Hello,

We build small automation machines and sell them from a catalogue to electronics workshops of five to thirty people. Most of them still solder through-hole parts by hand, one shift a day. We want to offer them a desktop gantry soldering robot with four axes and a wire feeder, and expect to sell 400 a year.

It must cover 300 x 300 x 100 mm and turn the iron through a full circle. Speeds are 600 mm/s in both horizontal directions, 400 mm/s vertically and 300 degrees/s in rotation. Work and fixture together weigh up to 8 kg and stand up to 70 mm tall; the tool may weigh 2 kg. It has to come back to a joint within 0.1 mm. Operators teach points by eye, so a point set 3 mm too low must do no harm. Please include a fixture for our demonstration job: a 40 x 15 x 1.6 mm board with 3 mm corner radii and parts up to 4 mm tall underneath, at least four per loading.

With everything hung on it, it must fit in 800 mm width, 700 mm depth and 800 mm height, and weigh no more than 70 kg. Supply is 230 V through an IEC C14 inlet, 350 W at most, with the tip at up to 450 °C. The head must not drop in a power cut, and one failed contact must not defeat the emergency stop. Expect flux smoke and solder splashes.

We supply the iron (13 mm barrel, 150 W), its controller (100 wide, 260 high, 95 deep, with two M4 threads 24 mm apart in its right side), and a pendant with a nine-pin D plug and a hanging loop, 8 mm thick with a 13 mm slot. Solder comes on spools 60 mm across, 42 long, with a 20 mm bore. The wire is usually 0.8 mm, sometimes 0.4 to 1.6.

Our shop does general metalworking. We can't mould or cast, and our deburring tumbler takes nothing over 300 mm long or over 150 times its wall thickness.

Regards

**Design reasoning**

## What moves, and how hard

Three cases size the machine: 8 kg of work at 600 mm/s, a 2 kg tool at the end of a long vertical shaft, and a taught point that drives the iron into something solid. A joint every 3 s through an eight-hour shift also means 9,600 vertical strokes a day.

## The bridge stands still and the work travels

In a gantry either the bridge or the work can make the front-to-back move. A travelling bridge would take posts, beam, head and tool with it, about 17.5 kg by my estimate. The table, its fixture and 8 kg more come to 9.8 kg. The same 42 N drive, less 5 N of friction, gives 2.1 m/s² in the first case and 3.8 m/s² in the second, so the table moves and reaches 600 mm/s in 48 mm.

The bridge is a closed aluminium beam, 88 mm high with 6 mm walls, between two 25 x 80 mm posts 490 mm apart. The head and tool weigh about 91 N. With I = 1.7 million mm⁴ the beam sags 0.002 mm, even if its ends are taken as free. The posts are the softer part. Over the 357 mm between their upper base dowels and the beam, 42 N sways them 42 x 357³ / (24 x 69,500 x 89,500) = 0.013 mm, and only while the head accelerates. Dowels in a slip hole and a slot set the posts, the beam and both beds square.

## Belts for speed

A 10 mm lead screw would need 3,600 rpm for 600 mm/s, too fast for a stepper to keep useful torque. A 20-tooth pulley of 3 mm pitch moves 60 mm a turn, so 600 rpm is enough. The 57 mm motors hold 1.2 N m, of which I count on a third at speed: 0.4 N m / 9.55 mm = 42 N. X carries about 9.3 kg with the tool and reaches full speed in 45 mm.

Each straight axis runs on two size 12 rails with four blocks. With 8 kg at the table's rear end, 119 mm from the carriage's middle, each of the two rear blocks sees 90 N against a rating of 2.84 kN. Buffers stand 3 mm beyond each stroke. The loaded table brings 1.8 J, and 4 mm of squeeze makes that 0.9 kN.

The motors run open loop. One full step is 0.3 mm, so the drivers must divide it. Friction of 5 N against the 125 N peak leaves an error of about 0.008 mm.

## A head that stays up

Slide, rotary drive and iron weigh about 20 N, and the tool adds 20 N. That would use up the Z motor's 42 N. A counterweight would load the X axis with the same mass again, so a tension spring helps instead. It pulls 12 N at the top and 35 N at the bottom, which leaves 28 N for the motor at worst. At full stretch its coils see 8 x 35 x 14.6 / (π x 1.4³) = 474 MPa, but its hooks bend under twice that. Their life at 9,600 strokes a day is to be worked out.

The spring can't hold the slide alone. The motor therefore has a spring-applied brake of 0.6 N m, worth 63 N at the belt, which closes when power goes.

## Turning the iron on a long shaft

The iron has to reach down to the table while the head stays up at the beam, so the shaft hangs well below the head. A 42 mm stepper placed directly on the shaft would move the tip 1.1 mm per full step at its 35 mm radius. A 60:20 belt reduction cuts that to 0.37 mm and gives 0.63 N m rated. The shaft stands 21 mm left of the head's middle, which leaves room for the motor beside it.

If X stalls with the tip caught, 125 N acts 192 mm below the top of the shaft's 12 mm part: 125 x 192 / 170 = 141 MPa, which tempered 42CrMo4 takes easily. The iron's two small guides are the weak spot in such a crash: each block sees 125 x 106 / 2 = 6,600 N mm, against some 2,800 that a standard size 7 block is rated for, and will dent. Stronger guides or a breakaway mount must be drawn and tested. Inside the head, below the bearings, the shaft is 18 mm. Two angular contact bearings, 58 mm apart and preloaded, remove play. I estimate 0.018 mm of give at the tip per newton.

## Forgiving a point taught too low

The iron rides on two size 7 guides and can rise 4 mm against a light spring. The spring adds 1.5 to 3.5 N to the iron's own weight. A dowel in a slot ends the float both ways. The iron can be tilted on one screw, and ring, rod and swivels aim the wire needle.

## Metering soft wire

A knurled 18 mm roller drives the wire against a sprung bearing. Wire of 0.8 mm and more rides on the edges of a deep groove; for 0.4 and 0.6 mm the roller is set back to a shallow one. The feeder and spool ride on the head, so the tube to the needle stays short.

## Six boards under one lid

The black anodised fixture has six nests with 0.2 mm of play all round each board and wells that leave 4.4 mm for the parts below. Sponge pads in the hinged lid press the boards' ends, and the iron works through windows.

## Making 400 a year

Base sides, front panel, posts, beam, beam cover and Y cover are 6063 extrusions, sawn and drilled. One die serves both the Y bed and the Z bed, 465 + 248 mm a machine or 285 m a year. Rail seats have stock and are milled in one set-up with their shoulders. Carriages, table and fixture are milled from 6061 plate. Steel covers are cut by laser and folded. The wire guides are turned from acetal, since there is no moulding. Pieces too long or too thin for the tumbler, such as floor, rear panel and head cover, get chamfered edges instead.

Rails, bearings, motors, belts, pulleys, drivers and supply are bought.

## Leads, assembly and opening it again

The electrics sit on a tray in the base. The head's motor and sensor leads climb inside the left post and cross to it in a cable chain, and every motor and sensor has a keyed plug nearby. Inside the head, the rotary drive's leads hang in loops that roll with the slide.

The base is built first, then the Y unit, wired floor, posts, beam, rear guard, head, iron holder and feeder. The two decks slide in from the rear after the last plug is in. Two screws free each deck for service.

## Checked against the request

- **Reach:** 300 x 300 x 100 mm and half a turn each way are met. The raised tip stands 100 mm above the table, because the shaft's 12 mm part is only 61 mm long; with 81 mm, 20 mm of the stroke would be missed over the table. When raised, the iron's lead passes 13 mm below the head's floor. Rotation isn't endless, because the iron's lead and tube hang loose. With the iron facing forward the field lies about 25 mm left and 50 mm forward of the table's middle, so a large fixture must be offset. The table itself is only 130 x 178 mm.
- **Speeds, with 8 kg and 2 kg:** met by calculation; Z has 9 N left for 4.1 kg after friction and reaches speed in 36 mm, and 0.63 N m brings 2 kg at 35 mm radius to 300 degrees/s in about 3°. Motor torque at speed is to be tested.
- **Work height:** met, 100 mm under the raised tip.
- **Return within 0.1 mm:** to be tested. There are no encoders, so a lost step shows only at the next homing.
- **Low point:** the travel is met, 4 mm of float against 3 mm. Whether every board stands the iron's weight and the spring's 3 N is to be tested.
- **Boards:** six are met, if the parts below stay within the middle 30 x 11 mm of each board and the joints within the middle 21 mm, as the tip's cone needs 3.5 mm at each side of the lid's 28 mm windows.
- **Size:** met with the fixture drawn, about 700 mm wide over controller and feeder (the pendant's loose cord needs some 100 mm of bench beside it), 695 mm deep over the rear guard, and 711 mm high over the spool. At its rear end the fixture passes some 30 mm behind the base, where a wall close by would catch a hand. The guard, a folded steel bar on the posts, holds the wall off: it stands 132 mm behind the fixture, and ISO 13854 asks 120 mm for an arm. A larger fixture may reach 12 mm further back. One that fills the field makes the depth 725 mm with the table forward, against 700; whether that counts must be asked of the buyer. The cords bend in front of the guard, and the decks slide out below it.
- **Mass:** met, rated at 60 kg against 70. I estimate 25 kg of steel parts, 16 kg of aluminium and 13 kg of bought units and leads, 54 kg in all; to be weighed.
- **Power:** not shown yet. Drives take 24 V x 5.5 A = 132 W, small loads about 15 W and the iron 150 W, which leaves some 50 W for losses in supply and controller. If the measured draw passes 350 W, the drives' current must come down.
- **450 °C:** given by the supplied iron. The aluminium ring on its barrel sits 77 mm above the tip; the ring's temperature is to be tested.
- **Power cut:** met, 63 N of brake against 28 N.
- **Emergency stop:** each of two contacts drops its own relay and shuts off the step and enable signals; to be tested with each fault in turn. But only one relay cuts the drivers' 24 V; the other bridges a 4.7 ohm resistor. If the first sticks, the drivers stay live, so a second must be put in series.
- **Wire:** 0.8 mm is met. Thicker wire needs its own needle, so a second one with a 1.7 mm bore must be added, and 1.6 mm has only 0.1 mm to spare in it and in the tube's nipple; thinner wire may buckle in the 2 mm tube. Both are to be tested. The feeder sees missing wire but not a jam.
- **Smoke:** missed, there is no fume extraction. A suction duct fixed under the beam, where it loads no axis, must lead the smoke to a filter unit with its own mains lead. The duct's airflow at the tip, its clearance to the turning iron and the hose's room within the allowed size are to be worked out.
- **Splashes:** to be tested. Covers shield the long rails. A 1 mm stainless sheet lies under the iron's own guides, which drops from the tip would otherwise reach from below.
- **Supplied units and inlet:** met; controller and pendant hang on the posts, the spool on a 10 mm spindle.
- **Volume and shop:** met. No piece is moulded or cast to our drawings; the profiles and the motion board come from suppliers.

## Still to be drawn

The model below lacks the suction duct and its filter unit, the second needle, the stronger guides or mount, and the series relay. It also lacks a front guard or light curtain, though hands can reach the hot tip and the moving table. All are needed before release.

design.py (build123d, millimetres) builds the pieces and their assembly, and ends with product, the parts list, where each made piece names the folder of its shop programs. Its other words: bodies: what moves as one, the first standing still; joins: how the copies of a body hold; joints: a tree, each at 0 in the pose drawn; stops: copies that meet at the end of a range; couples: gears, screws, belts and cables; springs: their two ends; cables: drawn only; order: each copy with the way it comes from, and how far; show: about six seconds of the product at work; carries: the load of its use; yearly: how many are made in a year; spec: the ratings, loads, sizes and flows of such a product; drives: what moves each axis; tools: tool points with their payload. Part 1 of 5:

FILE: design.py
"""Desktop gantry soldering robot: 300 x 300 x 100 mm, four axes and a wire feeder."""

import math

from build123d import *


UP, DOWN, RIGHT, LEFT, REAR, FRONT = (0, 0, 1), (0, 0, -1), (1, 0, 0), (-1, 0, 0), (0, 1, 0), (0, -1, 0)
BOTH = (-1, 1)
STANDING, HANGING = (Align.CENTER, Align.CENTER, Align.MIN), (Align.CENTER, Align.CENTER, Align.MAX)

# Metric screws, by thread diameter
PITCH = {2: 0.4, 3: 0.5, 4: 0.7, 5: 0.8, 6: 1, 8: 1.25}
CLEARANCE = {2: 2.4, 3: 3.4, 4: 4.5, 5: 5.5, 6: 6.6}  # ISO 273, medium
HEAD_ROOM = {2: 4.4, 3: 6.2, 4: 8, 5: 10, 6: 11}
RELIEF = {6: (4.4, 2)}  # diameter and width
SUNK_HEAD = 2.24  # ISO 10642 head, in diameters
LEAD_IN = 0.5
DOWEL_BORE = {3: 2.98, 4: 3.98, 5: 4.97}  # reamed under size for a dowel m6
DOWEL_L, DOWEL_SLIP, DOWEL_SLOT = 16, 0.02, 2  # the mating piece has a slip hole for one dowel and a slot for the other

# Base
BASE_HALF, BASE_FRONT, BASE_REAR = 245, -230, 237
FOOT_H, DECK_Z = 20, 120
FLOOR_T = 3
FLOOR_Z = FOOT_H + FLOOR_T
DECK_T, DECK_SEAT, DECK_GROOVE, DECK_PLAY = 2, 116, (3, 2.5), 0.5  # each deck slides out rearward, in grooves (deep, high) of a side and the Y bed
DECK_FLANGE_Z, DECK_SCREW_PITCH, DECK_SCREW_Z = 101, 120, 107  # its rear edge is folded down and screwed to the rear panel
SIDE_W, SIDE_WALL, SIDE_FLANGE, SIDE_HEAD, SIDE_LEDGE = 23, 12, 8, 13, 6  # a channel, open to the inside
SLOT_X, SLOT_MOUTH, SLOT_W, SLOT_LIP, SLOT_DEEP = 13, 8, 14, 3, 9.5  # T-slot 8 along the top
FLOOR_SCREW_X, FLOOR_SCREW_Y, FOOT_Y = BASE_HALF - 18, (-215, -60, 70, 222), (-180, 190)
CROSS_W, CROSS_H, CROSS_Y = 20, 40, (-220, 80, 168)  # they carry the Y bed, and the rear two close the gantry's portal below
CROSS_TOP, CROSS_SCREW_Z, CROSS_EARTH = 114, (82, 98), (170, 84)
SEAM = 0.2
REAR_T, REAR_SCREW_Z = 3, (35, 95)
DUCT_D, DUCT_Z = 30, 64  # cable way from the base into the left post
SOCKET_Y, SOCKET_Z, SOCKET_CUT, SOCKET_SHELL, SOCKET_PITCH = -120, 68, (20.5, 11.4), (19.3, 10.7), 25  # D-sub 9 for the pendant, IEC 60807-3

# Front panel
PANEL_T, PANEL_TOP, PANEL_SLOPE, PANEL_DROP = 3, 15, 50, 37
PANEL_RUN = PANEL_DROP / math.tan(math.radians(PANEL_SLOPE))
NOSE_Y, NOSE_Z, PLINTH_Y = BASE_FRONT - PANEL_TOP - PANEL_RUN, 50, -264
PANEL_FLANGE, PANEL_FLANGE_Z, PANEL_LIP = 6, 100, 22
PANEL_PORTS = (((-239.5, 113.5), 225), ((-269.5, 56.5), 45), ((-257.5, 30.5), 45))  # place and way of the slit
PANEL_SCREWS = [(x, 108) for x in (-170, -60, 60, 170)]
LIP_SCREWS = [(x, -247) for x in (-120, 120)]
CAP_T = 2
BUTTON_X, STOP_X, BUTTON_HOLE = (-66, -22, 22, 66, 132), 187, 16.2  # 16 mm panel devices

# Posts and beam
POST_W, POST_D, POST_Y, POST_TOP, POST_WALL, POST_END = 25, 80, 140, 543, 5, 14
POST_GROOVE_Y, POST_PORT_Y = 24, 31.5
POST_BOLTS = [(y, z) for y in (-16, 16) for z in (40, 90)]
POST_DOWELS, BEAM_DOWEL_Y = [(0, 100), (0, 34)], 118  # dowels 5 set each post upright, and dowels 4 the beam between them
BEAM_Z, BEAM_H, BEAM_WALL, BEAM_WEB_Y, BEAM_LIP, BEAM_LIP_T = 501, 88, 6, 116, 19.2, 3.5
BEAM_NOTCH = (18, 2.5)  # in the upper lip, wide and deep: the belt clamp's screws pass here
BEAM_PORTS = [(y, z) for y in (130, 160) for z in (-35.5, 35.5)]
BEAM_WINDOW, HATCH_W, HATCH_T, HATCH_PITCH = 60, 76, 1.5, 68  # hatches at the rear for motor and idler
STRIP_Y, STRIP_T, STRIP_H, STRIP_FLAT, STRIP_BEVEL = 82, 3, 68, 51, 5
STRIP_GROOVES, STRIP_GROOVE_PITCH = 5, 4.5
STRIP_SCREW_X, STRIP_SCREW_Z = 265, 17.5
GUARD_T, GUARD_Z, GUARD_BACK, GUARD_FOOT = 2.5, (140, 180), 405, 269  # the rear guard keeps a wall off the work; the decks slide out below it
GUARD_SCREW_X, GUARD_SCREW_Z = 263, (148, 172)

# Linear axes. In an axis's own frame x runs from home, y across, z up from the web
WEB, SEAT_H, RAIL_Y = 6, 8, 26
DATUM, RAIL_FREE, BLOCK_FREE = 2, 0.4, 0.8  # the rail on +y and its blocks lie against shoulders; the other rail is set from the carriage
RAIL_W, RAIL_H, RAIL_PITCH, BLOCK_TOP = 12, 8, 25, 13  # miniature profile rail 12
BLOCK_W, BLOCK_L, BLOCK_HOLES, BLOCK_X = 27, 34.7, (15, 20), 34
CARRIAGE_Z, CARRIAGE_L, CARRIAGE_GRIP = SEAT_H + BLOCK_TOP, 94, 3
HOME_GAP, OVERRUN = 58.5, 3  # from the rail's end to the carriage's middle; buffers beyond the stroke
MOTOR_PITCH, MOTOR_PILOT = 47.14, 38.1  # NEMA 23
SMALL_MOTOR_PITCH, SMALL_MOTOR_PILOT = 31, 22  # NEMA 17
BELT_PITCH, BELT_W, BELT_BACK, BELT_LAND, BELT_TOOTH = 3, 15, 0.8, 0.38, 1.15  # HTD 3M
PULLEY_TEETH, PULLEY_Z, PULLEY_HUB, PULLEY_FLANGE, PULLEY_FACE = 20, -4, 6, 1.2, 16.3
PULLEY_R = PULLEY_TEETH * BELT_PITCH / (2 * math.pi)
BELT_Z = PULLEY_Z + PULLEY_HUB + PULLEY_FLANGE + PULLEY_FACE / 2
IDLER_H, IDLER_SLOT = 17, 5
JAW_L, JAW_H, JAW_BACK, JAW_GROOVE, JAW_GROOVE_D, JAW_STEP = 24, 20.5, 6, 1.3, 2, (1.5, 5.1)  # the step: deep, high
JAW_SEAT, JAW_POCKET_Y, JAW_SCREWS = 3, (-9.5, 21.5), [(x, -2.5) for x in (-8.5, 8.5)]  # the jaw stands in a pocket of its carriage
KEEPER_T, KEEPER_HEEL, KEEPER_SQUEEZE, KEEPER_SCREWS = 5, 1.5, 0.1, [(x, -3.4) for x in (-4, 4)]
BUFFER_D, BUFFER_L, BUFFER_Z, BUFFER_STUD = 12, 10, 8.5, 8  # struck end on: the loaded table's 1.8 J press it 4 mm, with 0.9 kN
STOP_BLOCK, STOP_BLOCK_SCREWS = (10, 15, 14.5), [(BUFFER_L + 3.5, y) for y in (-4.5, 4.5)]
SENSOR_SCREWS, SENSOR_EAR = [(-6.2, y) for y in (-3, 3)], 4
FLAG_T, FLAG_H, FLAG_L, FLAG_Z, FLAG_SCREW_Y = 1, 5.6, 16, CARRIAGE_Z + 3, (-5, 2)
BED_W, BED_WALL, BED_H, BED_PORT, BED_SCREW_Y, BED_SIDE_SCREW_Z = 96, 4, 14, (39.5, 6.3), 15.5, 1.5
LEAD_HOLE = (-186, -14.5, 8)  # the home sensor's lead and its plug pass here: x, y, diameter
LONG_AXIS = {"rail": 425, "stroke": 300, "motor": 204, "idler": -204}
SHORT_AXIS = {"rail": 225, "stroke": 100, "motor": -106, "idler": 101}

# Y unit and table
Y_MID, Y_FRONT = 4, -228
Y_COVER_W, Y_COVER_H, Y_COVER_T, Y_COVER_EDGE, Y_COVER_PORT = 105, 30, 2, 8, (48.7, 25.8)
Y_PLATE_T, Y_PLATE_T_WING = 6, 6
CHEEK_IN, CHEEK_OUT, TABLE_Z = 53.5, 61.5, 152
TABLE_W, TABLE_L, TABLE_T, TABLE_Y, TABLE_GRID, TABLE_CORNER = 130, 178, 8, -120, 40, 4
TABLE_SCREWS = [(x, y) for x in (-35, 35) for y in (-57.5, 57.5)]  # in the carriage's frame

# Fixture
FIXTURE_W, FIXTURE_L, FIXTURE_T, FIXTURE_CORNER = 134, 180, 10, 4
FIXTURE_Z = TABLE_Z + TABLE_T
FIXTURE_SCREWS = [(x, y) for x in (-60, 60) for y in (-83, 83)]
FIXTURE_DOWELS = [(0, 70), (0, -70)]  # dowels 5 in the table
LID_W, LID_T, LID_FRONT, LID_TAB, LID_TAB_W = 114, 8, -85, 6, 52
SCALLOP = (36, 11, 8)  # for a finger under the lid's tab: wide, long, deep
WINDOW, WINDOW_R, WINDOW_BEVEL = 28, 5, 1.2
WINDOWS = [(x, y) for y in (-29.5, 6, 41.5) for x in (-22, 22)]
POCKET, WORK = (40.4, 15.4, 1.6), (40, 15, 1.6)
WELL, FINGER_W, FINGER_ROOM = (30, 11, 6), 18, 14  # room for the parts under each board, and a channel to pick it out
WORK_PINS, WORK_PIN_Y, WORK_PIN_H = (-2.54, 0, 2.54), 3, 2.5
PAD_D, PAD_H, PAD_SEAT, PAD_X = 4, 2, 1.5, 17.5  # sponge pads in the lid press each board's ends, squeezed by a quarter
LID_PIN_Y, LID_PIN_X, LID_MAGNET_X = -72, 26, 44
HINGE_Y, HINGE_X, HINGE_L, HINGE_LEAF, HINGE_T, HINGE_R, HINGE_HOLES = 77.5, 31.5, 34, 13, 1.2, 2, (23, 7.5)
LID_OPEN = 132

# Head
HEAD_X, HEAD_W, HEAD_FRONT, HEAD_BACK, HEAD_BOTTOM, HEAD_TOP = -154, 100, -30, 78, 447, 699
HEAD_T, HEAD_BEVEL, HEAD_BEND, HEAD_FLOOR_T = 1.5, 9, 3, 2
HOOD_Y, HOOD_Z = 152, 633  # the cover reaches back over the Z motor and its brake
HOOD_NOTCH = (-47, -28, 42)  # cable way: x from, x to, height
Z_MID, Z_BED_TOP = 562.5, 697
ARM_Y, ARM_W, ARM_H, X_PLATE_T, X_SHOULDER = 41, 12, 17, 7, 1.3  # the X carriage reaches round the beam's cover, through slots too narrow for a finger
ARM_DOWELS, ARM_DOWEL_OUT = [(x, 42.5) for x in (-23, 23)], 7  # dowels 4 set the Z bed upright
COVER_SCREW_Y, COVER_SCREW_Z, BRACKET_SCREW_Z = HEAD_BACK - WEB - BED_SIDE_SCREW_Z, (470, 530), (590, 655)
SLIDE_W, SLIDE_T, SLIDE_LOW = 86, 8, 61  # slide, spring post and R sensor stay off the head's floor while the lower buffer gives
HARNESS_HOLE, HARNESS_SLOT = (-121, -38, 9.5), 8
SLACK_Z = 522  # the leads of R motor and R sensor hang in loops that turn here, as slack for the Z stroke
SPRING_Y, SPRING_TOP_X, SPRING_LOW_X, SPRING_OFF, SPRING_POST_D = 26, -121, 56, 9.5, 8
Z_SPRING = {"wire": 1.4, "outer": 16, "active_coils": 56, "free_length": 100}  # 0.22 N/mm on 5.5 N of initial tension: hooked round the posts, its 12 to 35 N relieve the motor of the slide's 20 N

# R axis. In its own frame the shaft is the z axis and the slide's middle is z = 0
SHAFT_X, SHAFT_Y, SHAFT_D, SHAFT_END_Z = -175, 15, 12, 391
SHANK_D, SHANK_Z = 18, (452, 457)  # inside the head the shaft swells to this
R_BEARING, R_RACE = (15, 32, 9), 20.6  # 7002 AC, a pair back to back
R_SEAT, R_PLATE_Z, R_PRELOAD, R_NIP = -39, 28, 0.01, 0.2  # the spacer is shorter than the sleeve by the preload, and the housing than the outer rings' stack by the nip
R_HOUSING_W, R_LIP, R_LIP_D, R_HOUSING_GRIP = 40, 3, 27, 6
R_HOUSING_SCREWS, R_CAP_PITCH, R_CAP_T = [(x, z) for x in (-8, 8) for z in (-19, 11)], 32, 5
R_DOWELS, R_DOWEL_OUT = [(0, 18), (0, -32)], 8.5
R_THREAD, R_PULLEY_Z, R_PULLEY_BORE, R_TOP = (27, 34.5), 35, 8, 51.5
R_TEETH, R_BELT_TEETH, R_BELT_PITCH, R_BELT_W, R_CENTRES, R_MOTOR_ANGLE = (60, 20), 86, 2, 6, 44.15, -16  # GT2
R_MOTOR = (R_CENTRES * math.cos(math.radians(R_MOTOR_ANGLE)), R_CENTRES * math.sin(math.radians(R_MOTOR_ANGLE)))
VANE_Z, VANE_D, VANE_T, VANE_NECK, VANE_HUB, VANE_H = -55.5, 33, 1.5, (21, 6), 26, 13  # the neck, across and long, passes the sensor's fork

# Iron holder. In its own frame the R shaft ends at the origin
TOOL_TURN = -10
CLAMP_X, CLAMP_Y, CLAMP_Z, CLAMP_STEP, CLAMP_SLIT = (-28, 18), (-10, 14), (4, 29), (-16, -3), 1.5
CLAMP_SCREWS = [(11.5, z) for z in (9.5, 23.5)]
HANGER_SCREWS = [(x, z) for x in (-23, -12) for z in (11, 23)]
HANGER_T, HANGER_W, HANGER_Z, HANGER_NECK, HANGER_WINDOW = 6, 88, (-40, 3, 30), (-30, 12), 26
GUIDE_X, GUIDE_L, GUIDE_Z, GUIDE_PITCH, GUIDE_H, GUIDE_HOLES = 32, 42, -18.5, 15, 8, (8, 12)  # miniature profile rail 7
GUIDE_W, GUIDE_PIN, GUIDE_PIN_OUT, GUIDE_PIN_PITCH = 7, (3, 6), 1.2, 34  # the right rail lies against two dowels
YOKE_W, YOKE_H, YOKE_T, YOKE_Z, YOKE_STEP, FLOAT = 84, 28, 6, -25, (30, 1), 4
FLOAT_PIN_X, FLOAT_PIN, FLOAT_SLOT_DEEP, FLOAT_SPRING_X, SPRING_SEAT = 18, (5, 18), 4.5, -18, 2
FLOAT_SPRING = {"wire": 0.4, "outer": 4, "active_coils": 11, "free_length": 22}
IRON_Y, IRON_D, TIP_Z = -35, 13, -131
SHIELD_T, SHIELD_TOP, SHIELD_FRONT, SHIELD_SCREW = 1, -31, -2, (25, -35)  # a sheet under the guides
BOSS_D, COLLAR_FLAT, COLLAR_SCREW_X, COLLAR_SEAT = 25, 10.5, 9.5, 8
COLLAR_D, COLLAR_TOP_D, COLLAR_Z, COLLAR_GROOVE_Z, COLLAR_SET_Z = 31, 23, (-46, -12, 6), -39, -32
RING_D, RING_T, ROD_R, ROD_D, ROD_Z, NEEDLE_TURN = 43, 8, 24, 4, (-95, -24), -10
SWIVEL_D, SWIVEL_L, SWIVEL_Z, LINK_L, LINK_T, LINK_LEAN = 8, 20, -89, 18, 3, 22
NEEDLE_AIM, NEEDLE_GAP = (1, TIP_Z + 1), 5  # where the wire meets the tip (radius, height), and how far it stands out of the needle

# Wire feeder. In its own frame the box's middle is x = 0, the plate's front y = 0, the rollers' axes z = 0
FEEDER_AT = (-52, 22, 566)
FEEDER_W, FEEDER_Z, FEEDER_D, FEEDER_WALL, FEEDER_END, FEEDER_PLATE_T, FEEDER_LID_T = 60, (-27, 46), 20, 5, 7, 6, 1
FEEDER_WINDOW, FEEDER_OPENING = (30, 16), (29, 49, 90)
FEEDER_SCREWS = [(x, z) for x in (-25.5, 25.5) for z in (-22.5, 41.5)]
FEEDER_MOUNTS = [(x, z) for x in (-25, 25) for z in (56, 78)]
FEED_X, FEED_D, PINCH_D, WIRE_Y = -6, 18, 16, -13.5
PINCH_X = FEED_X + (FEED_D + PINCH_D) / 2
WIRE_X, WIRE_SUNK_X = FEED_X + FEED_D / 2 + 0.4, FEED_X + FEED_D / 2 - 0.4  # the guides stand in line with wire that rides on the groove's edges
LEVER_PIVOT, LEVER_T, LEVER_BACK, LEVER_SEAT, LEVER_LIFT, THUMB_Y = (16, 26), 9.8, 21, 3, 4.3, -6
FEED_SPRING, FEED_SPRING_L = {"wire": 0.6, "outer": 4.6, "active_coils": 4, "free_length": 8.8}, 7
WIRE_SENSOR_X, WIRE_SENSOR_Z, WIRE_SENSOR_LEAD, LID_SCREW = 2.6, 25, (-15, 33.5), (-14, (-12, 30))
GUIDE_D, GUIDE_SET = 6.5, (WIRE_X, FEEDER_Z[0] + FEEDER_END / 2)  # the outlet guide is gripped from behind
GUIDE_END, FUNNEL_D, FUNNEL_L = 19, 4.2, 1.9  # the funnel under the nip takes wire of 0.4 to 1.6
STUB_ROOT, STUB_BARE, BARB_L = 8, 13, 8  # a PTFE tube 3 x 2 is pushed over barbs at the feeder and at the needle
SPINDLE_Z, SPINDLE_D, SPINDLE_L, SPOOL_D, SPOOL_L, SPOOL_BORE = 120, 10, 52, 60, 42, 20
SPOOL_CORE, SPOOL_FLANGE, WINDING_D, WIRE_OFF = 26, 2, 52, 25  # 300 g of cored wire, which leaves the winding 25 degrees below its middle
SPOOL_HANG = (SPOOL_BORE - SPINDLE_D) / 2
BRACKET_T, BRACKET_X, BRACKET_Z, BRACKET_ROOT_Z, BRACKET_ROOT_X, BRACKET_SLOT_Z = 3, 47, (26, 85), (9, 103), -36, (34, 56, 78)
BRACKET_SLOT = (78, 3.6)

# Cable chain: each link's heading, from the beam round to the head
CHAIN_PITCH, CHAIN_H, CHAIN_W, CHAIN_Y, CHAIN_ANCHOR_X, CHAIN_SPLIT_X = 19, 18, 26, 167, -131, -50
CHAIN_FIXED, CHAIN_MOVING = (0, 0, 0, 6), (0, 0, 0, 0, 0, 0, 42, 84, 94, 108, 151, 172, 173, 173, 180, 180, 180, 180, 180, 180, 180)
CHAIN_Z = BEAM_Z + BEAM_H / 2 + CHAIN_H / 2
CHAIN_LIFT, CHAIN_WALL, CHAIN_FOOT, CHAIN_HOLES = 2.2, 2, 22, [(-9, 4), (-17, 4)]
CHAIN_END = (CHAIN_SPLIT_X + sum(CHAIN_PITCH * math.cos(math.radians(a)) for a in CHAIN_MOVING), CHAIN_Z + CHAIN_LIFT + sum(CHAIN_PITCH * math.sin(math.radians(a)) for a in CHAIN_MOVING))
SHELF_T, SHELF_W, SHELF_Z, SHELF_LEG, SHELF_SCREW_Z = 3, 92, CHAIN_END[1] - CHAIN_H / 2, 28, 614
BEAM_DUCT, BEAM_DUCT_AT = (34, 19), (-200, 145)  # the harness and its plugs pass here
BEAM_CLIP, POST_CLIP = (-185, 171), (-263, 262)  # P-clips for the iron's lead, on the beam and behind the left post

# Temperature controller and pendant
STATION_W, STATION_H, STATION_D, STATION_AT = 100, 260, 95, (-346, 80, 275)
HANGER_GAP, STATION_BRACKET_T, STATION_BRACKET_Z, STATION_WEB_Y = 26, 2.5, (418, 518), 102
STATION_SCREWS, STATION_POST_SCREWS = [(90, z) for z in (428, 452)], [(y, z) for y in (125, 155) for z in (428, 452)]
PEG_Z, PEG_D, PEG_L = 449, 8, 12

# Electrics
TRAY_T, TRAY_Z, TRAY_W, TRAY_Y = 3, 28, 416, (-200, 170)
TRAY_POSTS = [(x, y) for x in (-198, 198) for y in (-78, 38, 162)] + [(x, -190) for x in (-198, 0)] + [(0, 38)]
SUPPLY_AT, SUPPLY_HOLES = (-70, 105), [(x, y) for x in (-75, 75) for y in (-25, 25)]
DRIVERS, DRIVER_HOLES = [(-168, -20), (-90, -20), (-90, -135), (90, -20), (168, -20)], [(0, y) for y in (-45, 45)]  # drivers and board lie under the decks, clear of the Y bed
FILTER_AT, FILTER_HOLES = (150, 115), [(x, 0) for x in (-30, 30)]
EARTH_AT, EARTH_BAR, EARTH_HOLES, EARTH_WAYS = (150, 147), (76, 8, 10), [(x, 0) for x in (-32, 32)], [7 * k - 17.5 for k in range(6)]
BOARD_AT, BOARD_SIZE, BOARD_T, BOARD_LIFT = (125, -138), (160, 100), 1.6, 7
BOARD_PLUGS = {"supply": (62, 41), "drives": (44, 41), "buttons": (18, -42), "stop": (44, -42), "pendant": (72, -22), "station": (72, -4), "fan": (72, 12), "brake": (-72, 16), "cleaner": (-72, -2),
               **{f"step {k + 1}": (14 * k - 62, 42) for k in range(5)}, **{f"sensor {k + 1}": (14 * k - 62, -42) for k in range(5)}}
BOARD_HOLES = [(x, y) for x in (-75, 75) for y in (-45, 45)]
INLET_AT, INLET_CUT, INLET_PITCH, INLET_DEEP = (175, 70), (27.5, 47.5), 40, 31  # IEC C14 with switch and fuse
FAN_AT, FAN_PITCH = (90, 70), 50
OUTLET_AT, OUTLET_CUT = (-190, 82), (32.5, 24.8)  # IEC 60320 sheet F: mains for the temperature controller
GX_AT, CLEANER_AT, REAR_EARTH = (-150, 48), (-110, 48), (140, 45)  # GX16 for its signals and for a tip cleaner's valve; the rear panel's earth stud
VENTS = [(x, -215 + 12 * k) for x in (-150, -90) for k in range(2)] + [(x, 190 + 12 * k) for x in (-150, -90) for k in range(3)]


# ---------------------------------------------------------------- features


def facing(points, way):
    """A place at each point, with its z axis along way."""
    return [Location(Plane(origin=p, z_dir=way)) for p in points]


def on_z(points, z):
    return [(x, y, z) for x, y in points]


def on_y(points, y):
    return [(x, y, z) for x, z in points]


def on_x(points, x):
    return [(x, y, z) for y, z in points]


def shifted(points, by):
    return [tuple(a + b for a, b in zip(p, by)) for p in points]


def square(pitch, at=(0, 0)):
    return [(at[0] + i * pitch / 2, at[1] + k * pitch / 2) for i in BOTH for k in BOTH]


def block(x, y, z, mode=Mode.ADD):
    """A box between the given limits."""
    with Locations((sum(x) / 2, sum(y) / 2, sum(z) / 2)):
        Box(abs(x[1] - x[0]), abs(y[1] - y[0]), abs(z[1] - z[0]), mode=mode)


def pins(points, way, d, length):
    with Locations(*facing(points, way)):
        Cylinder(d / 2, length, align=STANDING)


HOLE_TABLE = []  # kind, place, face, diameter and depth of each hole, for the programs


def drill(points, face, d, depth, kind="drill"):
    """Holes from the face that looks toward face."""
    HOLE_TABLE.extend((kind, p, face, d, depth) for p in points)
    with Locations(*facing(points, face)):
        Cylinder(d / 2, depth, align=HANGING, mode=Mode.SUBTRACT)


def ream(points, face, d, depth):
    drill(points, face, d, depth, "ream")


def tap(points, face, m, depth, blind=True):
    drill(points, face, m, depth, "tap" if blind else "tap through")
    if blind:
        drill(points, face, round(m - PITCH[m], 1), depth + 2.5 * PITCH[m], "core")


def chamfer_mouth(points, face, d, size=LEAD_IN):
    HOLE_TABLE.extend(("chamfer", p, face, d, size) for p in points)
    with Locations(*facing(points, face)):
        Cone(d / 2, d / 2 + size, size, align=HANGING, mode=Mode.SUBTRACT)


def counterbore(points, face, m, depth, sink):
    drill(points, face, CLEARANCE[m], depth)
    drill(points, face, HEAD_ROOM[m], sink)


def countersink(points, face, m, depth):
    drill(points, face, CLEARANCE[m], depth)
    chamfer_mouth(points, face, CLEARANCE[m], (SUNK_HEAD * m - CLEARANCE[m]) / 2)


def dowel_seats(points, face, d, depth):
    """A slip hole for the first dowel, and a slot in line with it for the second."""
    ream(points[:1], face, d + DOWEL_SLIP, depth)
    HOLE_TABLE.append(("slot", points[1], face, d + DOWEL_SLIP, depth))
    with BuildSketch(Plane(points[1], Vector(*points[1]) - Vector(*points[0]), face)) as slot:
        SlotCenterToCenter(DOWEL_SLOT, d + DOWEL_SLIP)
    extrude(slot.sketch, amount=-depth, mode=Mode.SUBTRACT)


def screw_port(at, m, slit_way, wall=2.3):
    """An extruded port for a tapped hole, open on one side."""
    core = round(m - PITCH[m], 1)
    with Locations(at):
        if wall:
            Circle(core / 2 + wall)
        Circle(core / 2, mode=Mode.SUBTRACT)
        Rectangle(core / 2 + (wall or 4) + 0.2, core / 2, rotation=slit_way, align=(Align.MIN, Align.CENTER), mode=Mode.SUBTRACT)


def outline(points):
    with BuildLine() as line:
        Polyline(*points, close=True)
    return Face(line.wire()) if Face(line.wire()).normal_at().Z > 0 else -Face(line.wire())


def mirrored(half):
    """The whole outline from its half on the side x > 0."""
    return outline(half + [(-x, y) for x, y in half[::-1]])


def turned(profile):
    """A solid of revolution about z from (radius, z) points."""
    with BuildPart() as piece:
        with BuildSketch(Plane.XZ):
            add(outline(profile))
        revolve(axis=Axis.Z)
    return piece.part


def stud_profile(m, length):
    """From the tip of a thread up to its relief at a shoulder on z = 0."""
    root, relief = RELIEF[m]
    return [(0, -length), (m / 2 - LEAD_IN, -length), (m / 2, LEAD_IN - length), (m / 2, -relief), (root / 2, -relief), (root / 2, 0)]


def folded(corners, t, radius):
    """The section of a bent sheet along its middle line."""
    with BuildSketch() as section:
        with BuildLine() as middle:
            FilletPolyline(*corners, radius=radius + t / 2)
        trace(middle.line, line_width=t)
    return section.sketch


def home(axis):
    """Where the carriage's middle stands at home."""
    return HOME_GAP - axis["rail"] / 2


def rail_holes(axis):
    """Every second hole of a rail takes a screw."""
    count = axis["rail"] // RAIL_PITCH
    return [((k - (count - 1) / 2) * RAIL_PITCH, side * RAIL_Y) for side in BOTH for k in range(0, count, 2)]


def stop_places(axis):
    """Where the jaw meets each buffer; x points away from the stroke."""
    reach = JAW_L / 2 + OVERRUN
    return [Pos(home(axis) - reach, 0) * Rot(0, 0, 180), Pos(home(axis) + axis["stroke"] + reach, 0)]


def sensor_place(axis):
    return (-axis["rail"] / 2 - 4, -RAIL_Y)


BLOCKS = [(i * BLOCK_X, k * RAIL_Y) for k in BOTH for i in BOTH]
BLOCK_SCREWS = [(x + i * BLOCK_HOLES[0] / 2, y + k * BLOCK_HOLES[1] / 2) for x, y in BLOCKS for i in BOTH for k in BOTH]
FLAG_SCREWS = [(-CARRIAGE_L / 2, y, FLAG_Z) for y in FLAG_SCREW_Y]
Y_BED_SCREWS = [(y - Y_MID, side * BED_SCREW_Y) for y in CROSS_Y for side in BOTH]
Y_BED_DOWELS = [(y - Y_MID, 0) for y in (CROSS_Y[0], CROSS_Y[-1])]  # dowels 5 set Y square to X
Z_BED_DOWELS = [(Z_MID - BEAM_Z - y, x) for x, y in ARM_DOWELS]
BEAM_DOWELS = [(BEAM_DOWEL_Y - POST_Y, BEAM_Z + z) for z in (RAIL_Y, -RAIL_Y)]
RAIL_EDGE, BLOCK_EDGE = RAIL_Y + RAIL_W / 2, RAIL_Y + BLOCK_W / 2
Z_BED_SCREWS = [(Z_MID - BEAM_Z + i * ARM_Y, k * BED_SCREW_Y) for i in BOTH for k in BOTH]
SLIDE_Z = Z_MID - home(SHORT_AXIS)
SLIDE_FACE = HEAD_BACK - WEB - CARRIAGE_Z - SLIDE_T
SHAFT_ACROSS = SHAFT_X - HEAD_X
R_SENSOR_SCREWS = [(-VANE_Z + y, SHAFT_ACROSS + x) for x, y in SENSOR_SCREWS]
CHAIN_SCREWS, SHELF_CHAIN_SCREWS = [shifted(CHAIN_HOLES, (x, CHAIN_Y)) for x in (CHAIN_ANCHOR_X, CHAIN_END[0])]
SLOPE_WAY = (0, -math.sin(math.radians(PANEL_SLOPE)), math.cos(math.radians(PANEL_SLOPE)))


def on_slope(xs):
    return [(x, NOSE_Y + PANEL_RUN / 2, DECK_Z - PANEL_DROP / 2) for x in xs]


def rail_seat(skim):
    """Half of a bed's section, from its middle over the seat to the shoulder's top; skim is left on for milling."""
    near = RAIL_Y - RAIL_W / 2
    return [(near, 0), (near, SEAT_H + skim), (RAIL_EDGE - skim, SEAT_H + skim), (RAIL_EDGE - skim, SEAT_H + DATUM)]


def axis_holes(axis):
    """What every bed takes: rails, motor, idler, end stops and home sensor."""
    block((-axis["rail"], axis["rail"]), (-RAIL_EDGE - RAIL_FREE, -RAIL_EDGE), (SEAT_H, SEAT_H + DATUM), Mode.SUBTRACT)
    tap(on_z(rail_holes(axis), SEAT_H), UP, 3, 8)
    drill([(axis["motor"], 0, 0)], UP, MOTOR_PILOT + 0.1, WEB)
    tap(on_z(square(MOTOR_PITCH, (axis["motor"], 0)), SEAT_H), UP, 4, SEAT_H + WEB, blind=False)
    tap([tuple((place * Pos(*at)).position) for place in stop_places(axis) for at in STOP_BLOCK_SCREWS], UP, 3, WEB, blind=False)
    tap(on_z(shifted(SENSOR_SCREWS, sensor_place(axis)), SEAT_H), UP, 2, 5)
    with BuildSketch() as slot:  # the idler slides here to tension the belt
        with Locations((axis["idler"], 0)):
            SlotCenterToCenter(IDLER_SLOT, CLEARANCE[5])
    extrude(slot.sketch, amount=-WEB, mode=Mode.SUBTRACT)


def carriage_holes(t, shoulder=DATUM):
    """What every carriage takes: blocks, belt jaw and home flag."""
    block((-CARRIAGE_L, CARRIAGE_L), (-BLOCK_EDGE - BLOCK_FREE, BLOCK_EDGE), (CARRIAGE_Z - shoulder, CARRIAGE_Z), Mode.SUBTRACT)
    with BuildSketch(Plane.XY.offset(CARRIAGE_Z)) as pocket:
        with Locations((0, sum(JAW_POCKET_Y) / 2)):
            RectangleRounded(JAW_L + 0.1, JAW_POCKET_Y[1] - JAW_POCKET_Y[0], 3.2)
    extrude(pocket.sketch, amount=JAW_SEAT, mode=Mode.SUBTRACT)
    counterbore(on_z(BLOCK_SCREWS, CARRIAGE_Z + t), UP, 3, t, t - CARRIAGE_GRIP)
    countersink(on_z(JAW_SCREWS, CARRIAGE_Z + t), UP, 3, t - JAW_SEAT)
    tap(FLAG_SCREWS, LEFT, 2, 6)


# ---------------------------------------------------------------- base


def side_section(side):
    """x = 0 is the outer face; the channel opens toward the machine's middle."""
    ledge, head, rim, roof = DECK_SEAT, DECK_Z - SIDE_HEAD, SIDE_W + DECK_GROOVE[0], DECK_SEAT + DECK_GROOVE[1]
    mouth, room = [SLOT_X + s * SLOT_MOUTH / 2 for s in BOTH], [SLOT_X + s * SLOT_W / 2 for s in BOTH]
    lip, floor = DECK_Z - SLOT_LIP, DECK_Z - SLOT_DEEP
    points = [(0, FLOOR_Z), (0, DECK_Z), (mouth[0], DECK_Z), (mouth[0], lip), (room[0], lip), (room[0], floor), (room[1], floor), (room[1], lip), (mouth[1], lip), (mouth[1], DECK_Z),
              (rim, DECK_Z), (rim, roof), (SIDE_W, roof), (SIDE_W, ledge), (SIDE_W + SIDE_LEDGE, ledge), (SIDE_W + SIDE_LEDGE, ledge - 3), (SIDE_W, ledge - 3), (SIDE_W, head), (SIDE_WALL, head),
              (SIDE_WALL, FLOOR_Z + SIDE_FLANGE), (rim, FLOOR_Z + SIDE_FLANGE), (rim, FLOOR_Z)]
    return outline([(-side * x, z) for x, z in points])


def base_side(side):
    out, flange_x = (side, 0, 0), side * (FLOOR_SCREW_X - BASE_HALF)
    with BuildPart() as piece:
        with BuildSketch(Plane.XZ.offset(-BASE_REAR)):
            add(side_section(side))
        extrude(amount=BASE_REAR - BASE_FRONT)
        countersink([(0, y, z) for y in CROSS_Y for z in CROSS_SCREW_Z], out, 6, SIDE_WALL)
        tap([(0, POST_Y + y, z) for y, z in POST_BOLTS], out, 6, SIDE_WALL, blind=False)
        ream([(0, POST_Y + y, z) for y, z in POST_DOWELS], out, DOWEL_BORE[5], SIDE_WALL)
        tap([(flange_x, y, FLOOR_Z) for y in FLOOR_SCREW_Y], DOWN, 4, SIDE_FLANGE, blind=False)
        tap([(flange_x, y, FLOOR_Z) for y in FOOT_Y], DOWN, 8, SIDE_FLANGE, blind=False)
        tap([(-side * SIDE_WALL / 2, BASE_REAR, z) for z in REAR_SCREW_Z], REAR, 4, 9)
        if side < 0:
            drill([(0, POST_Y, DUCT_Z)], out, DUCT_D, SIDE_WALL)
        else:
            with BuildSketch(Plane.YZ):
                with Locations((SOCKET_Y, SOCKET_Z)):
                    RectangleRounded(*SOCKET_CUT, 3)
            extrude(amount=-SIDE_WALL, mode=Mode.SUBTRACT)
            tap([(0, SOCKET_Y + s * SOCKET_PITCH / 2, SOCKET_Z) for s in BOTH], out, 3, SIDE_WALL, blind=False)
    return piece.part


def make_left_base_side():
    return base_side(-1)


def make_right_base_side():
    return base_side(1)


CROSS_HALF = BASE_HALF - SIDE_WALL


def cross_outline(stock=0):
    """Notched under the sides' heads; its top and ends have stock for grinding."""
    end, notch, step = CROSS_HALF + stock, BASE_HALF - SIDE_W - SIDE_LEDGE - 1, DECK_Z - SIDE_HEAD - 1
    return mirrored([(end, CROSS_TOP - CROSS_H), (end, step), (notch, step), (notch, CROSS_TOP + stock)])


def cross_member(front):
    """The Y bed lies on its ground top."""
    with BuildPart() as piece:
        with BuildSketch(Plane.XZ):
            add(cross_outline())
        extrude(amount=CROSS_W / 2, both=True)
        for s in BOTH:
            tap([(s * CROSS_HALF, 0, z) for z in CROSS_SCREW_Z], (s, 0, 0), 6, 15)
        tap([(s * BED_SCREW_Y, 0, CROSS_TOP) for s in BOTH], UP, 4, 12)
        ream([(0, 0, CROSS_TOP)], UP, DOWEL_BORE[5], DOWEL_L - WEB + 1)
        if front:
            drill(on_y(PANEL_SCREWS, CROSS_W / 2), REAR, CLEARANCE[4], CROSS_W)
        else:
            tap(on_y([CROSS_EARTH], CROSS_W / 2), REAR, 4, 9)
    return piece.part


def make_front_cross_member():
    return cross_member(True)


def make_rear_cross_member():
    return cross_member(False)


PANEL_FACE = [(BASE_FRONT, DECK_Z), (BASE_FRONT - PANEL_TOP, DECK_Z), (NOSE_Y, DECK_Z - PANEL_DROP), (NOSE_Y, NOSE_Z), (PLINTH_Y, NOSE_Z), (PLINTH_Y, FOOT_H)]


def panel_section():
    t, top, nose = PANEL_T, PANEL_T * math.tan(math.radians(PANEL_SLOPE / 2)), PANEL_T * math.tan(math.radians(45 - PANEL_SLOPE / 2))
    with BuildSketch() as section:
        add(outline(PANEL_FACE + [(PLINTH_Y + t, FOOT_H), (PLINTH_Y + t, FLOOR_Z), (PLINTH_Y + PANEL_LIP, FLOOR_Z), (PLINTH_Y + PANEL_LIP, FLOOR_Z + PANEL_FLANGE), (PLINTH_Y + t, FLOOR_Z + PANEL_FLANGE),
                                  (PLINTH_Y + t, NOSE_Z + t), (NOSE_Y + t, NOSE_Z + t), (NOSE_Y + t, DECK_Z - PANEL_DROP - nose), (BASE_FRONT - PANEL_TOP + top, DECK_Z - t),
                                  (BASE_FRONT - PANEL_FLANGE, DECK_Z - t), (BASE_FRONT - PANEL_FLANGE, PANEL_FLANGE_Z), (BASE_FRONT, PANEL_FLANGE_Z)]))
        for at, way in PANEL_PORTS:
            screw_port(at, 4, way, 2.6)
    return section.sketch


def make_front_panel():
    half = BASE_HALF - CAP_T
    with BuildPart() as piece:
        with BuildSketch(Plane.YZ):
            add(panel_section())
        extrude(amount=half, both=True)
        drill(on_slope((*BUTTON_X, STOP_X)), SLOPE_WAY, BUTTON_HOLE, PANEL_T)
        tap(on_y(PANEL_SCREWS, BASE_FRONT), REAR, 4, PANEL_FLANGE, blind=False)
        tap(on_z(LIP_SCREWS, FLOOR_Z), DOWN, 4, PANEL_FLANGE, blind=False)
        for s in BOTH:
            tap(on_x([at for at, _ in PANEL_PORTS], s * half), (s, 0, 0), 4, 10, blind=False)
    return piece.part


def make_panel_cap():
    with BuildPart() as piece:
        with BuildSketch() as plan:
            add(outline(PANEL_FACE + [(BASE_FRONT, FOOT_H)]))
            fillet(plan.vertices().filter_by(lambda v: v.X < BASE_FRONT - 1), 2)
        extrude(amount=CAP_T)
        drill(on_z([at for at, _ in PANEL_PORTS], CAP_T), UP, CLEARANCE[4], CAP_T)
    return piece.part


DECK_X = (BED_W / 2 - DECK_GROOVE[0] + DECK_PLAY, BASE_HALF - SIDE_W - DECK_PLAY)
REAR_FACE, DECK_MID = BASE_REAR + REAR_T, sum(DECK_X) / 2
DECK_FOLD = [(BASE_FRONT + DECK_PLAY, DECK_SEAT + DECK_T / 2), (REAR_FACE + DECK_T / 2, DECK_SEAT + DECK_T / 2), (REAR_FACE + DECK_T / 2, DECK_FLANGE_Z)]
DECK_HOLES = [(s * DECK_SCREW_PITCH / 2, DECK_SCREW_Z) for s in BOTH]
DECK_SCREWS = [p for s in BOTH for p in shifted(DECK_HOLES, (s * DECK_MID, 0))]


def make_deck():
    with BuildPart() as piece:
        with BuildSketch(Plane.YZ):
            add(folded(DECK_FOLD, DECK_T, DECK_T))
        extrude(amount=(DECK_X[1] - DECK_X[0]) / 2, both=True)
        drill(on_y(DECK_HOLES, REAR_FACE + DECK_T), REAR, CLEARANCE[4], DECK_T)
    return piece.part


FLOOR_SCREWS = [(s * FLOOR_SCREW_X, y) for s in BOTH for y in FLOOR_SCREW_Y] + LIP_SCREWS
FEET = [(s * FLOOR_SCREW_X, y) for s in BOTH for y in FOOT_Y]


def make_floor():
    with BuildPart() as piece:
        block((-BASE_HALF, BASE_HALF), (BASE_FRONT, BASE_REAR + REAR_T), (0, FLOOR_T))
        block((CAP_T + SEAM - BASE_HALF, BASE_HALF - CAP_T - SEAM), (PLINTH_Y + PANEL_T + SEAM, BASE_FRONT), (0, FLOOR_T))
        drill(on_z(FLOOR_SCREWS, FLOOR_T), UP, CLEARANCE[4] + 0.5, FLOOR_T)
        drill(on_z(FEET, FLOOR_T), UP, 9, FLOOR_T)
        drill(on_z(TRAY_POSTS, FLOOR_T), UP, 7.1, FLOOR_T)  # clinch standoffs M4
        with BuildSketch():
            with Locations(*VENTS):
                SlotOverall(50, 5)
        extrude(amount=FLOOR_T, mode=Mode.SUBTRACT)
    return piece.part


DRIVER_SCREWS = [p for at in DRIVERS for p in shifted(DRIVER_HOLES, at)] + shifted(FILTER_HOLES, FILTER_AT)


def make_tray():
    with BuildPart() as piece:
        block((-TRAY_W / 2, TRAY_W / 2), TRAY_Y, (0, TRAY_T))
        fillet(piece.edges().filter_by(Axis.Z), 5)
        drill(on_z(TRAY_POSTS + shifted(SUPPLY_HOLES, SUPPLY_AT) + shifted(EARTH_HOLES, EARTH_AT), TRAY_T), UP, CLEARANCE[4], TRAY_T)
        drill(on_z(shifted(BOARD_HOLES, BOARD_AT), TRAY_T), UP, 4.2, TRAY_T)  # clinch standoffs M3
        tap(on_z(DRIVER_SCREWS, TRAY_T), UP, 3, TRAY_T, blind=False)
    return piece.part


REAR_SCREWS = [(s * (BASE_HALF - SIDE_WALL / 2), z) for s in BOTH for z in REAR_SCREW_Z]
INLET_SCREWS, OUTLET_SCREWS = [[(x + s * INLET_PITCH / 2, z) for s in BOTH] for x, z in (INLET_AT, OUTLET_AT)]


def make_rear_panel():
    with BuildPart() as piece:
        block((-BASE_HALF, BASE_HALF), (0, REAR_T), (FLOOR_Z, DECK_Z))
        for s in BOTH:  # the decks pass over it
            block((s * (DECK_X[0] - DECK_PLAY), s * (DECK_X[1] + DECK_PLAY)), (0, REAR_T), (DECK_SEAT - DECK_T - DECK_PLAY, DECK_Z), Mode.SUBTRACT)
        with BuildSketch(Plane.XZ):
            with Locations(INLET_AT):
                RectangleRounded(*INLET_CUT, 1.5)
            with Locations(OUTLET_AT):
                RectangleRounded(*OUTLET_CUT, 3)
            for k, length in enumerate((30, 44, 52, 54, 52, 44, 30)):  # the fan's grille
                with Locations((FAN_AT[0], FAN_AT[1] + (k - 3) * 7.5)):
                    SlotOverall(length, 4.5)
        extrude(amount=-REAR_T, mode=Mode.SUBTRACT)
        drill(on_y([GX_AT, CLEANER_AT], REAR_T), REAR, 16.2, REAR_T)
        drill(on_y(REAR_SCREWS + square(FAN_PITCH, FAN_AT), REAR_T), REAR, CLEARANCE[4], REAR_T)
        tap(on_y(DECK_SCREWS, REAR_T), REAR, 4, REAR_T, blind=False)
        tap(on_y(INLET_SCREWS + OUTLET_SCREWS, REAR_T), REAR, 3, REAR_T, blind=False)
    return piece.part


def make_motion_board():
    with BuildPart() as piece:
        with BuildSketch():
            Rectangle(*BOARD_SIZE)
            with Locations(*BOARD_HOLES):
                Circle(1.6, mode=Mode.SUBTRACT)
        extrude(amount=BOARD_T)
    return piece.part


# ---------------------------------------------------------------- gantry


def post_section():
    with BuildSketch() as section:
        RectangleRounded(POST_W, POST_D, 1)
        RectangleRounded(POST_W - 2 * POST_WALL, POST_D - 2 * POST_END, 1.5, mode=Mode.SUBTRACT)
        with GridLocations(POST_W, 2 * POST_GROOVE_Y, 2, 2):
            Rectangle(1.6, 1.2, mode=Mode.SUBTRACT)
        for s in BOTH:
            screw_port((0, s * POST_PORT_Y), 4, -s * 90, 0)
    return section.sketch


POST_BEAM_BOLTS = [(y - POST_Y, BEAM_Z + z) for y, z in BEAM_PORTS]


def post(side):
    out, inward, face = (side, 0, 0), (-side, 0, 0), side * POST_W / 2
    with BuildPart() as piece:
        with BuildSketch(Plane.XY.offset(FOOT_H)):
            add(post_section())
        extrude(amount=POST_TOP - FOOT_H)
        for bolts, m in ((POST_BOLTS, 6), (POST_BEAM_BOLTS, 5)):  # the heads pass the outer wall and bear on the inner one
            drill(on_x(bolts, face), out, HEAD_ROOM[m] - 0.5, POST_WALL)
            drill(on_x(bolts, -face), inward, CLEARANCE[m], POST_WALL)
        dowel_seats(on_x(POST_DOWELS, -face), inward, 5, POST_WALL)
        dowel_seats(on_x(BEAM_DOWELS, -face), inward, 4, POST_WALL)
        drill(on_x(BEAM_DOWELS, face), out, 5, POST_WALL)  # the beam's dowels are driven in through these
        tap([(side * (STRIP_SCREW_X - BASE_HALF) - face, -POST_D / 2, BEAM_Z + s * STRIP_SCREW_Z) for s in BOTH], FRONT, 4, 8.5)
        tap([(side * (GUARD_SCREW_X - BASE_HALF) - face, POST_D / 2, z) for z in GUARD_SCREW_Z], REAR, 4, 8)
        tap([(0, s * POST_PORT_Y, POST_TOP) for s in BOTH], UP, 4, 10, blind=False)
        if side < 0:
            drill([(-face, 0, DUCT_Z), (-face, BEAM_DUCT_AT[1] - POST_Y + 3, BEAM_Z)], inward, DUCT_D, POST_WALL)
            tap([(POST_CLIP[0] + BASE_HALF + POST_W / 2, POST_D / 2, POST_CLIP[1])], REAR, 4, 8)
            tap([(face, y - POST_Y, z) for y, z in STATION_POST_SCREWS], out, 4, POST_WALL, blind=False)
        else:
            tap([(face, 0, PEG_Z)], out, 4, POST_WALL, blind=False)
    return piece.part


def make_left_post():
    return post(-1)


def make_right_post():
    return post(1)

def make_post_cap():
    with BuildPart() as piece:
        with BuildSketch():
            RectangleRounded(POST_W, POST_D, 1)
        extrude(amount=CAP_T)
        drill([(0, s * POST_PORT_Y, CAP_T) for s in BOTH], UP, CLEARANCE[4], CAP_T)
    return piece.part


POST_BACK, GUARD_ARM = POST_Y + POST_D / 2, BASE_HALF + GUARD_T / 2
GUARD_HALF = [(GUARD_FOOT, POST_BACK + GUARD_T / 2), (GUARD_ARM, POST_BACK + GUARD_T / 2), (GUARD_ARM, GUARD_BACK - GUARD_T / 2)]
GUARD_FOLD = GUARD_HALF + [(-x, y) for x, y in GUARD_HALF[::-1]]
GUARD_SCREWS = [(s * GUARD_SCREW_X, z) for s in BOTH for z in GUARD_SCREW_Z]


def make_rear_guard():
    """It leaves room for an arm behind the table's stroke."""
    with BuildPart() as piece:
        with BuildSketch(Plane.XY.offset(GUARD_Z[0])):
            add(folded(GUARD_FOLD, GUARD_T, GUARD_T))
        extrude(amount=GUARD_Z[1] - GUARD_Z[0])
        drill(on_y(GUARD_SCREWS, POST_BACK + GUARD_T), REAR, CLEARANCE[4], GUARD_T)
    return piece.part


BEAM_DEEP = POST_Y + POST_D / 2 - BEAM_WEB_Y
HATCHES = [(LONG_AXIS[wheel], 0) for wheel in ("motor", "idler")]


def beam_section(skim=0):
    """A closed box behind the web; two rail seats between dust lips before it."""
    half, lip = BEAM_H / 2, BEAM_H / 2 - BEAM_LIP_T
    with BuildSketch() as section:
        add(mirrored([*rail_seat(skim), (lip, SEAT_H + DATUM), (lip, BEAM_LIP), (half, BEAM_LIP), (half, -BEAM_DEEP)]))
        add(mirrored([(half - BEAM_WALL, -WEB), (half - BEAM_WALL, BEAM_WALL - BEAM_DEEP)]), mode=Mode.SUBTRACT)
        for y, z in BEAM_PORTS:
            with Locations((z + math.copysign(3, z), BEAM_WEB_Y - y)):
                Rectangle(6, 10)
            screw_port((z, BEAM_WEB_Y - y), 5, 180 if z > 0 else 0, 2.9)
    return section.sketch


def make_beam():
    top = BEAM_H / 2
    with BuildPart() as piece:
        with BuildSketch(Plane.YZ):
            add(beam_section())
        extrude(amount=BASE_HALF, both=True)
        axis_holes(LONG_AXIS)
        drill([(*LEAD_HOLE[:2], 0)], UP, LEAD_HOLE[2], WEB)
        block([home(LONG_AXIS) + s * BEAM_NOTCH[0] / 2 for s in BOTH], (RAIL_EDGE, top), (BEAM_LIP - BEAM_NOTCH[1], BEAM_LIP), Mode.SUBTRACT)
        with BuildSketch(Plane.XY.offset(-BEAM_DEEP)):
            with Locations(*HATCHES):
                RectangleRounded(BEAM_WINDOW, BEAM_WINDOW, 4)
        extrude(amount=BEAM_WALL, mode=Mode.SUBTRACT)
        tap(on_z([p for at in HATCHES for p in square(HATCH_PITCH, at)], -BEAM_DEEP), DOWN, 3, BEAM_WALL, blind=False)
        with BuildSketch(Plane.XZ.offset(-top)):
            with Locations((BEAM_DUCT_AT[0], BEAM_WEB_Y - BEAM_DUCT_AT[1])):
                SlotOverall(*BEAM_DUCT)
        extrude(amount=BEAM_WALL, mode=Mode.SUBTRACT)
        for holes, m in ((CHAIN_SCREWS, 3), ([BEAM_CLIP], 4)):
            tap([(x, top, BEAM_WEB_Y - y) for x, y in holes], REAR, m, BEAM_WALL, blind=False)
        for s in BOTH:
            tap([(s * BASE_HALF, z, BEAM_WEB_Y - y) for y, z in BEAM_PORTS], (s, 0, 0), 5, 15, blind=False)
            ream([(s * BASE_HALF, z - BEAM_Z, BEAM_WEB_Y - BEAM_DOWEL_Y) for _, z in BEAM_DOWELS], (s, 0, 0), DOWEL_BORE[4], DOWEL_L - POST_WALL + 1)
    return piece.part


def make_motor_hatch():
    with BuildPart() as piece:
        with BuildSketch():
            RectangleRounded(HATCH_W, HATCH_W, 4)
        extrude(amount=HATCH_T)
        drill(on_z(square(HATCH_PITCH), HATCH_T), UP, CLEARANCE[3], HATCH_T)
    return piece.part


STRIP_FACE = [(STRIP_FLAT / 2, 0), (STRIP_H / 2, 1.8 - STRIP_BEVEL)]


def beam_cover_section():
    """The front lies on y = 0."""
    flat, half = STRIP_FLAT / 2, STRIP_H / 2
    with BuildSketch() as section:
        add(mirrored([*STRIP_FACE, (half, -STRIP_BEVEL), (half - 2, -STRIP_BEVEL), (flat, -STRIP_T)]))
        with GridLocations(STRIP_GROOVE_PITCH, 1, STRIP_GROOVES, 1):
            Rectangle(1.2, 1.2, mode=Mode.SUBTRACT)
    return section.sketch


STRIP_SCREWS = [(i * STRIP_SCREW_X, k * STRIP_SCREW_Z) for i in BOTH for k in BOTH]
SPACER_T, SPACER_H = POST_Y - POST_D / 2 - STRIP_Y - STRIP_T, 50


def make_beam_cover():
    with BuildPart() as piece:
        with BuildSketch(Plane.YZ):
            add(beam_cover_section())
        extrude(amount=BASE_HALF + POST_W, both=True)
        drill(on_z(STRIP_SCREWS, 0), UP, CLEARANCE[4], STRIP_T)
    return piece.part


def make_cover_spacer():
    with BuildPart() as piece:
        block((0, POST_W), (-SPACER_H / 2, SPACER_H / 2), (0, SPACER_T))
        drill([(STRIP_SCREW_X - BASE_HALF, s * STRIP_SCREW_Z, SPACER_T) for s in BOTH], UP, CLEARANCE[4], SPACER_T)
    return piece.part


# ---------------------------------------------------------------- linear axes


def bed_section(skim=0):
    """One profile serves the Y and the Z axis; the grooves in its sides take the decks."""
    half, (port_y, port_z), low = BED_W / 2, BED_PORT, DECK_SEAT - DECK_Z
    deck_groove = [(half, low + DECK_GROOVE[1]), (half - DECK_GROOVE[0], low + DECK_GROOVE[1]), (half - DECK_GROOVE[0], low), (half, low)]
    with BuildSketch() as section:
        add(mirrored([*rail_seat(skim), (half - BED_WALL, SEAT_H + DATUM), (half - BED_WALL, BED_H), (half, BED_H), *deck_groove, (half, -WEB)]))
        for s in BOTH:
            screw_port((s * port_y, port_z), 4, 90, 0)
    return section.sketch


BED_PORTS = [(s * BED_PORT[0], BED_PORT[1]) for s in BOTH]
Y_BED_X = (Y_FRONT - Y_MID, BASE_REAR - Y_MID)
Z_BED_X = (Z_MID - Z_BED_TOP, Z_MID - HEAD_BOTTOM - HEAD_FLOOR_T)
SHELF_SCREWS = [(Z_MID - SHELF_SCREW_Z, s * BED_SCREW_Y) for s in BOTH]


def make_y_bed():
    with BuildPart() as piece:
        with BuildSketch(Plane.YZ.offset(Y_BED_X[0])):
            add(bed_section())
        extrude(amount=Y_BED_X[1] - Y_BED_X[0])
        axis_holes(LONG_AXIS)
        drill([(*LEAD_HOLE[:2], 0)], UP, LEAD_HOLE[2], WEB)
        drill(on_z(Y_BED_SCREWS, 0), UP, CLEARANCE[4], WEB)
        dowel_seats(on_z(Y_BED_DOWELS, 0), UP, 5, WEB)
        for x, way in zip(Y_BED_X, (LEFT, RIGHT)):
            tap(on_x(BED_PORTS, x), way, 4, 10, blind=False)
    return piece.part


def make_z_bed():
    with BuildPart() as piece:
        with BuildSketch(Plane.YZ.offset(Z_BED_X[0])):
            add(bed_section())
        extrude(amount=Z_BED_X[1] - Z_BED_X[0])
        axis_holes(SHORT_AXIS)
        drill(on_z(Z_BED_SCREWS, 0), UP, CLEARANCE[4], WEB)
        ream(on_z(Z_BED_DOWELS, -WEB), DOWN, DOWEL_BORE[4], DOWEL_L - ARM_DOWEL_OUT + 1)
        tap(on_z(SHELF_SCREWS, 0), UP, 4, WEB, blind=False)
        tap([(SPRING_TOP_X, SPRING_Y, SEAT_H)], UP, 4, SEAT_H + WEB, blind=False)
        with BuildSketch(Plane.XY.offset(-WEB)):  # the harness passes beside the motor
            with Locations(HARNESS_HOLE[:2]):
                SlotCenterToCenter(HARNESS_SLOT, HARNESS_HOLE[2])
        extrude(amount=WEB + BED_H, mode=Mode.SUBTRACT)
        tap(on_x(BED_PORTS, Z_BED_X[1]), RIGHT, 4, 10, blind=False)
        for s in BOTH:
            tap([(Z_MID - z, s * BED_W / 2, BED_SIDE_SCREW_Z) for z in COVER_SCREW_Z + BRACKET_SCREW_Z], (0, s, 0), 4, 9)
    return piece.part


def y_cover_section():
    half, top = Y_COVER_W / 2, Y_COVER_H
    edge = 2 * Y_COVER_PORT[0] - half
    with BuildSketch() as section:
        add(mirrored([(half, top), (half, top - Y_COVER_EDGE), (edge, top - Y_COVER_EDGE), (edge, top - Y_COVER_T)]))
        fillet(section.vertices().group_by(Axis.Y)[-1], 2)
        for s in BOTH:
            screw_port((s * Y_COVER_PORT[0], Y_COVER_PORT[1]), 3, -90, 0)
    return section.sketch


COVER_PORTS = [(s * Y_COVER_PORT[0], Y_COVER_PORT[1]) for s in BOTH]


def make_y_cover():
    with BuildPart() as piece:
        with BuildSketch(Plane.YZ.offset(Y_BED_X[0])):
            add(y_cover_section())
        extrude(amount=Y_BED_X[1] - Y_BED_X[0])
        for x, way in zip(Y_BED_X, (LEFT, RIGHT)):
            tap(on_x(COVER_PORTS, x), way, 3, 8, blind=False)
    return piece.part


def make_y_end_plate():
    with BuildPart() as piece:
        block((-Y_COVER_W / 2, Y_COVER_W / 2), (0, Y_COVER_H), (0, CAP_T))
        fillet(piece.edges().filter_by(Axis.Z), 2)
        drill(on_z(BED_PORTS, CAP_T), UP, CLEARANCE[4], CAP_T)
        drill(on_z(COVER_PORTS, CAP_T), UP, CLEARANCE[3], CAP_T)
    return piece.part


def make_y_carriage():
    """Its wings dip under the cover's edges, and two cheeks rise outside it to the table."""
    z, top, leg = CARRIAGE_Z, TABLE_Z - DECK_Z, BLOCK_EDGE + 4.5
    with BuildPart() as piece:
        with BuildSketch(Plane.YZ):
            add(mirrored([(CHEEK_OUT, z - Y_PLATE_T_WING), (CHEEK_OUT, top), (CHEEK_IN, top), (CHEEK_IN, z), (leg, z), (leg, z + Y_PLATE_T)]))
        extrude(amount=CARRIAGE_L / 2, both=True)
        carriage_holes(Y_PLATE_T, Y_PLATE_T_WING)
        tap(on_z(TABLE_SCREWS, top), UP, 4, 10)
    return piece.part
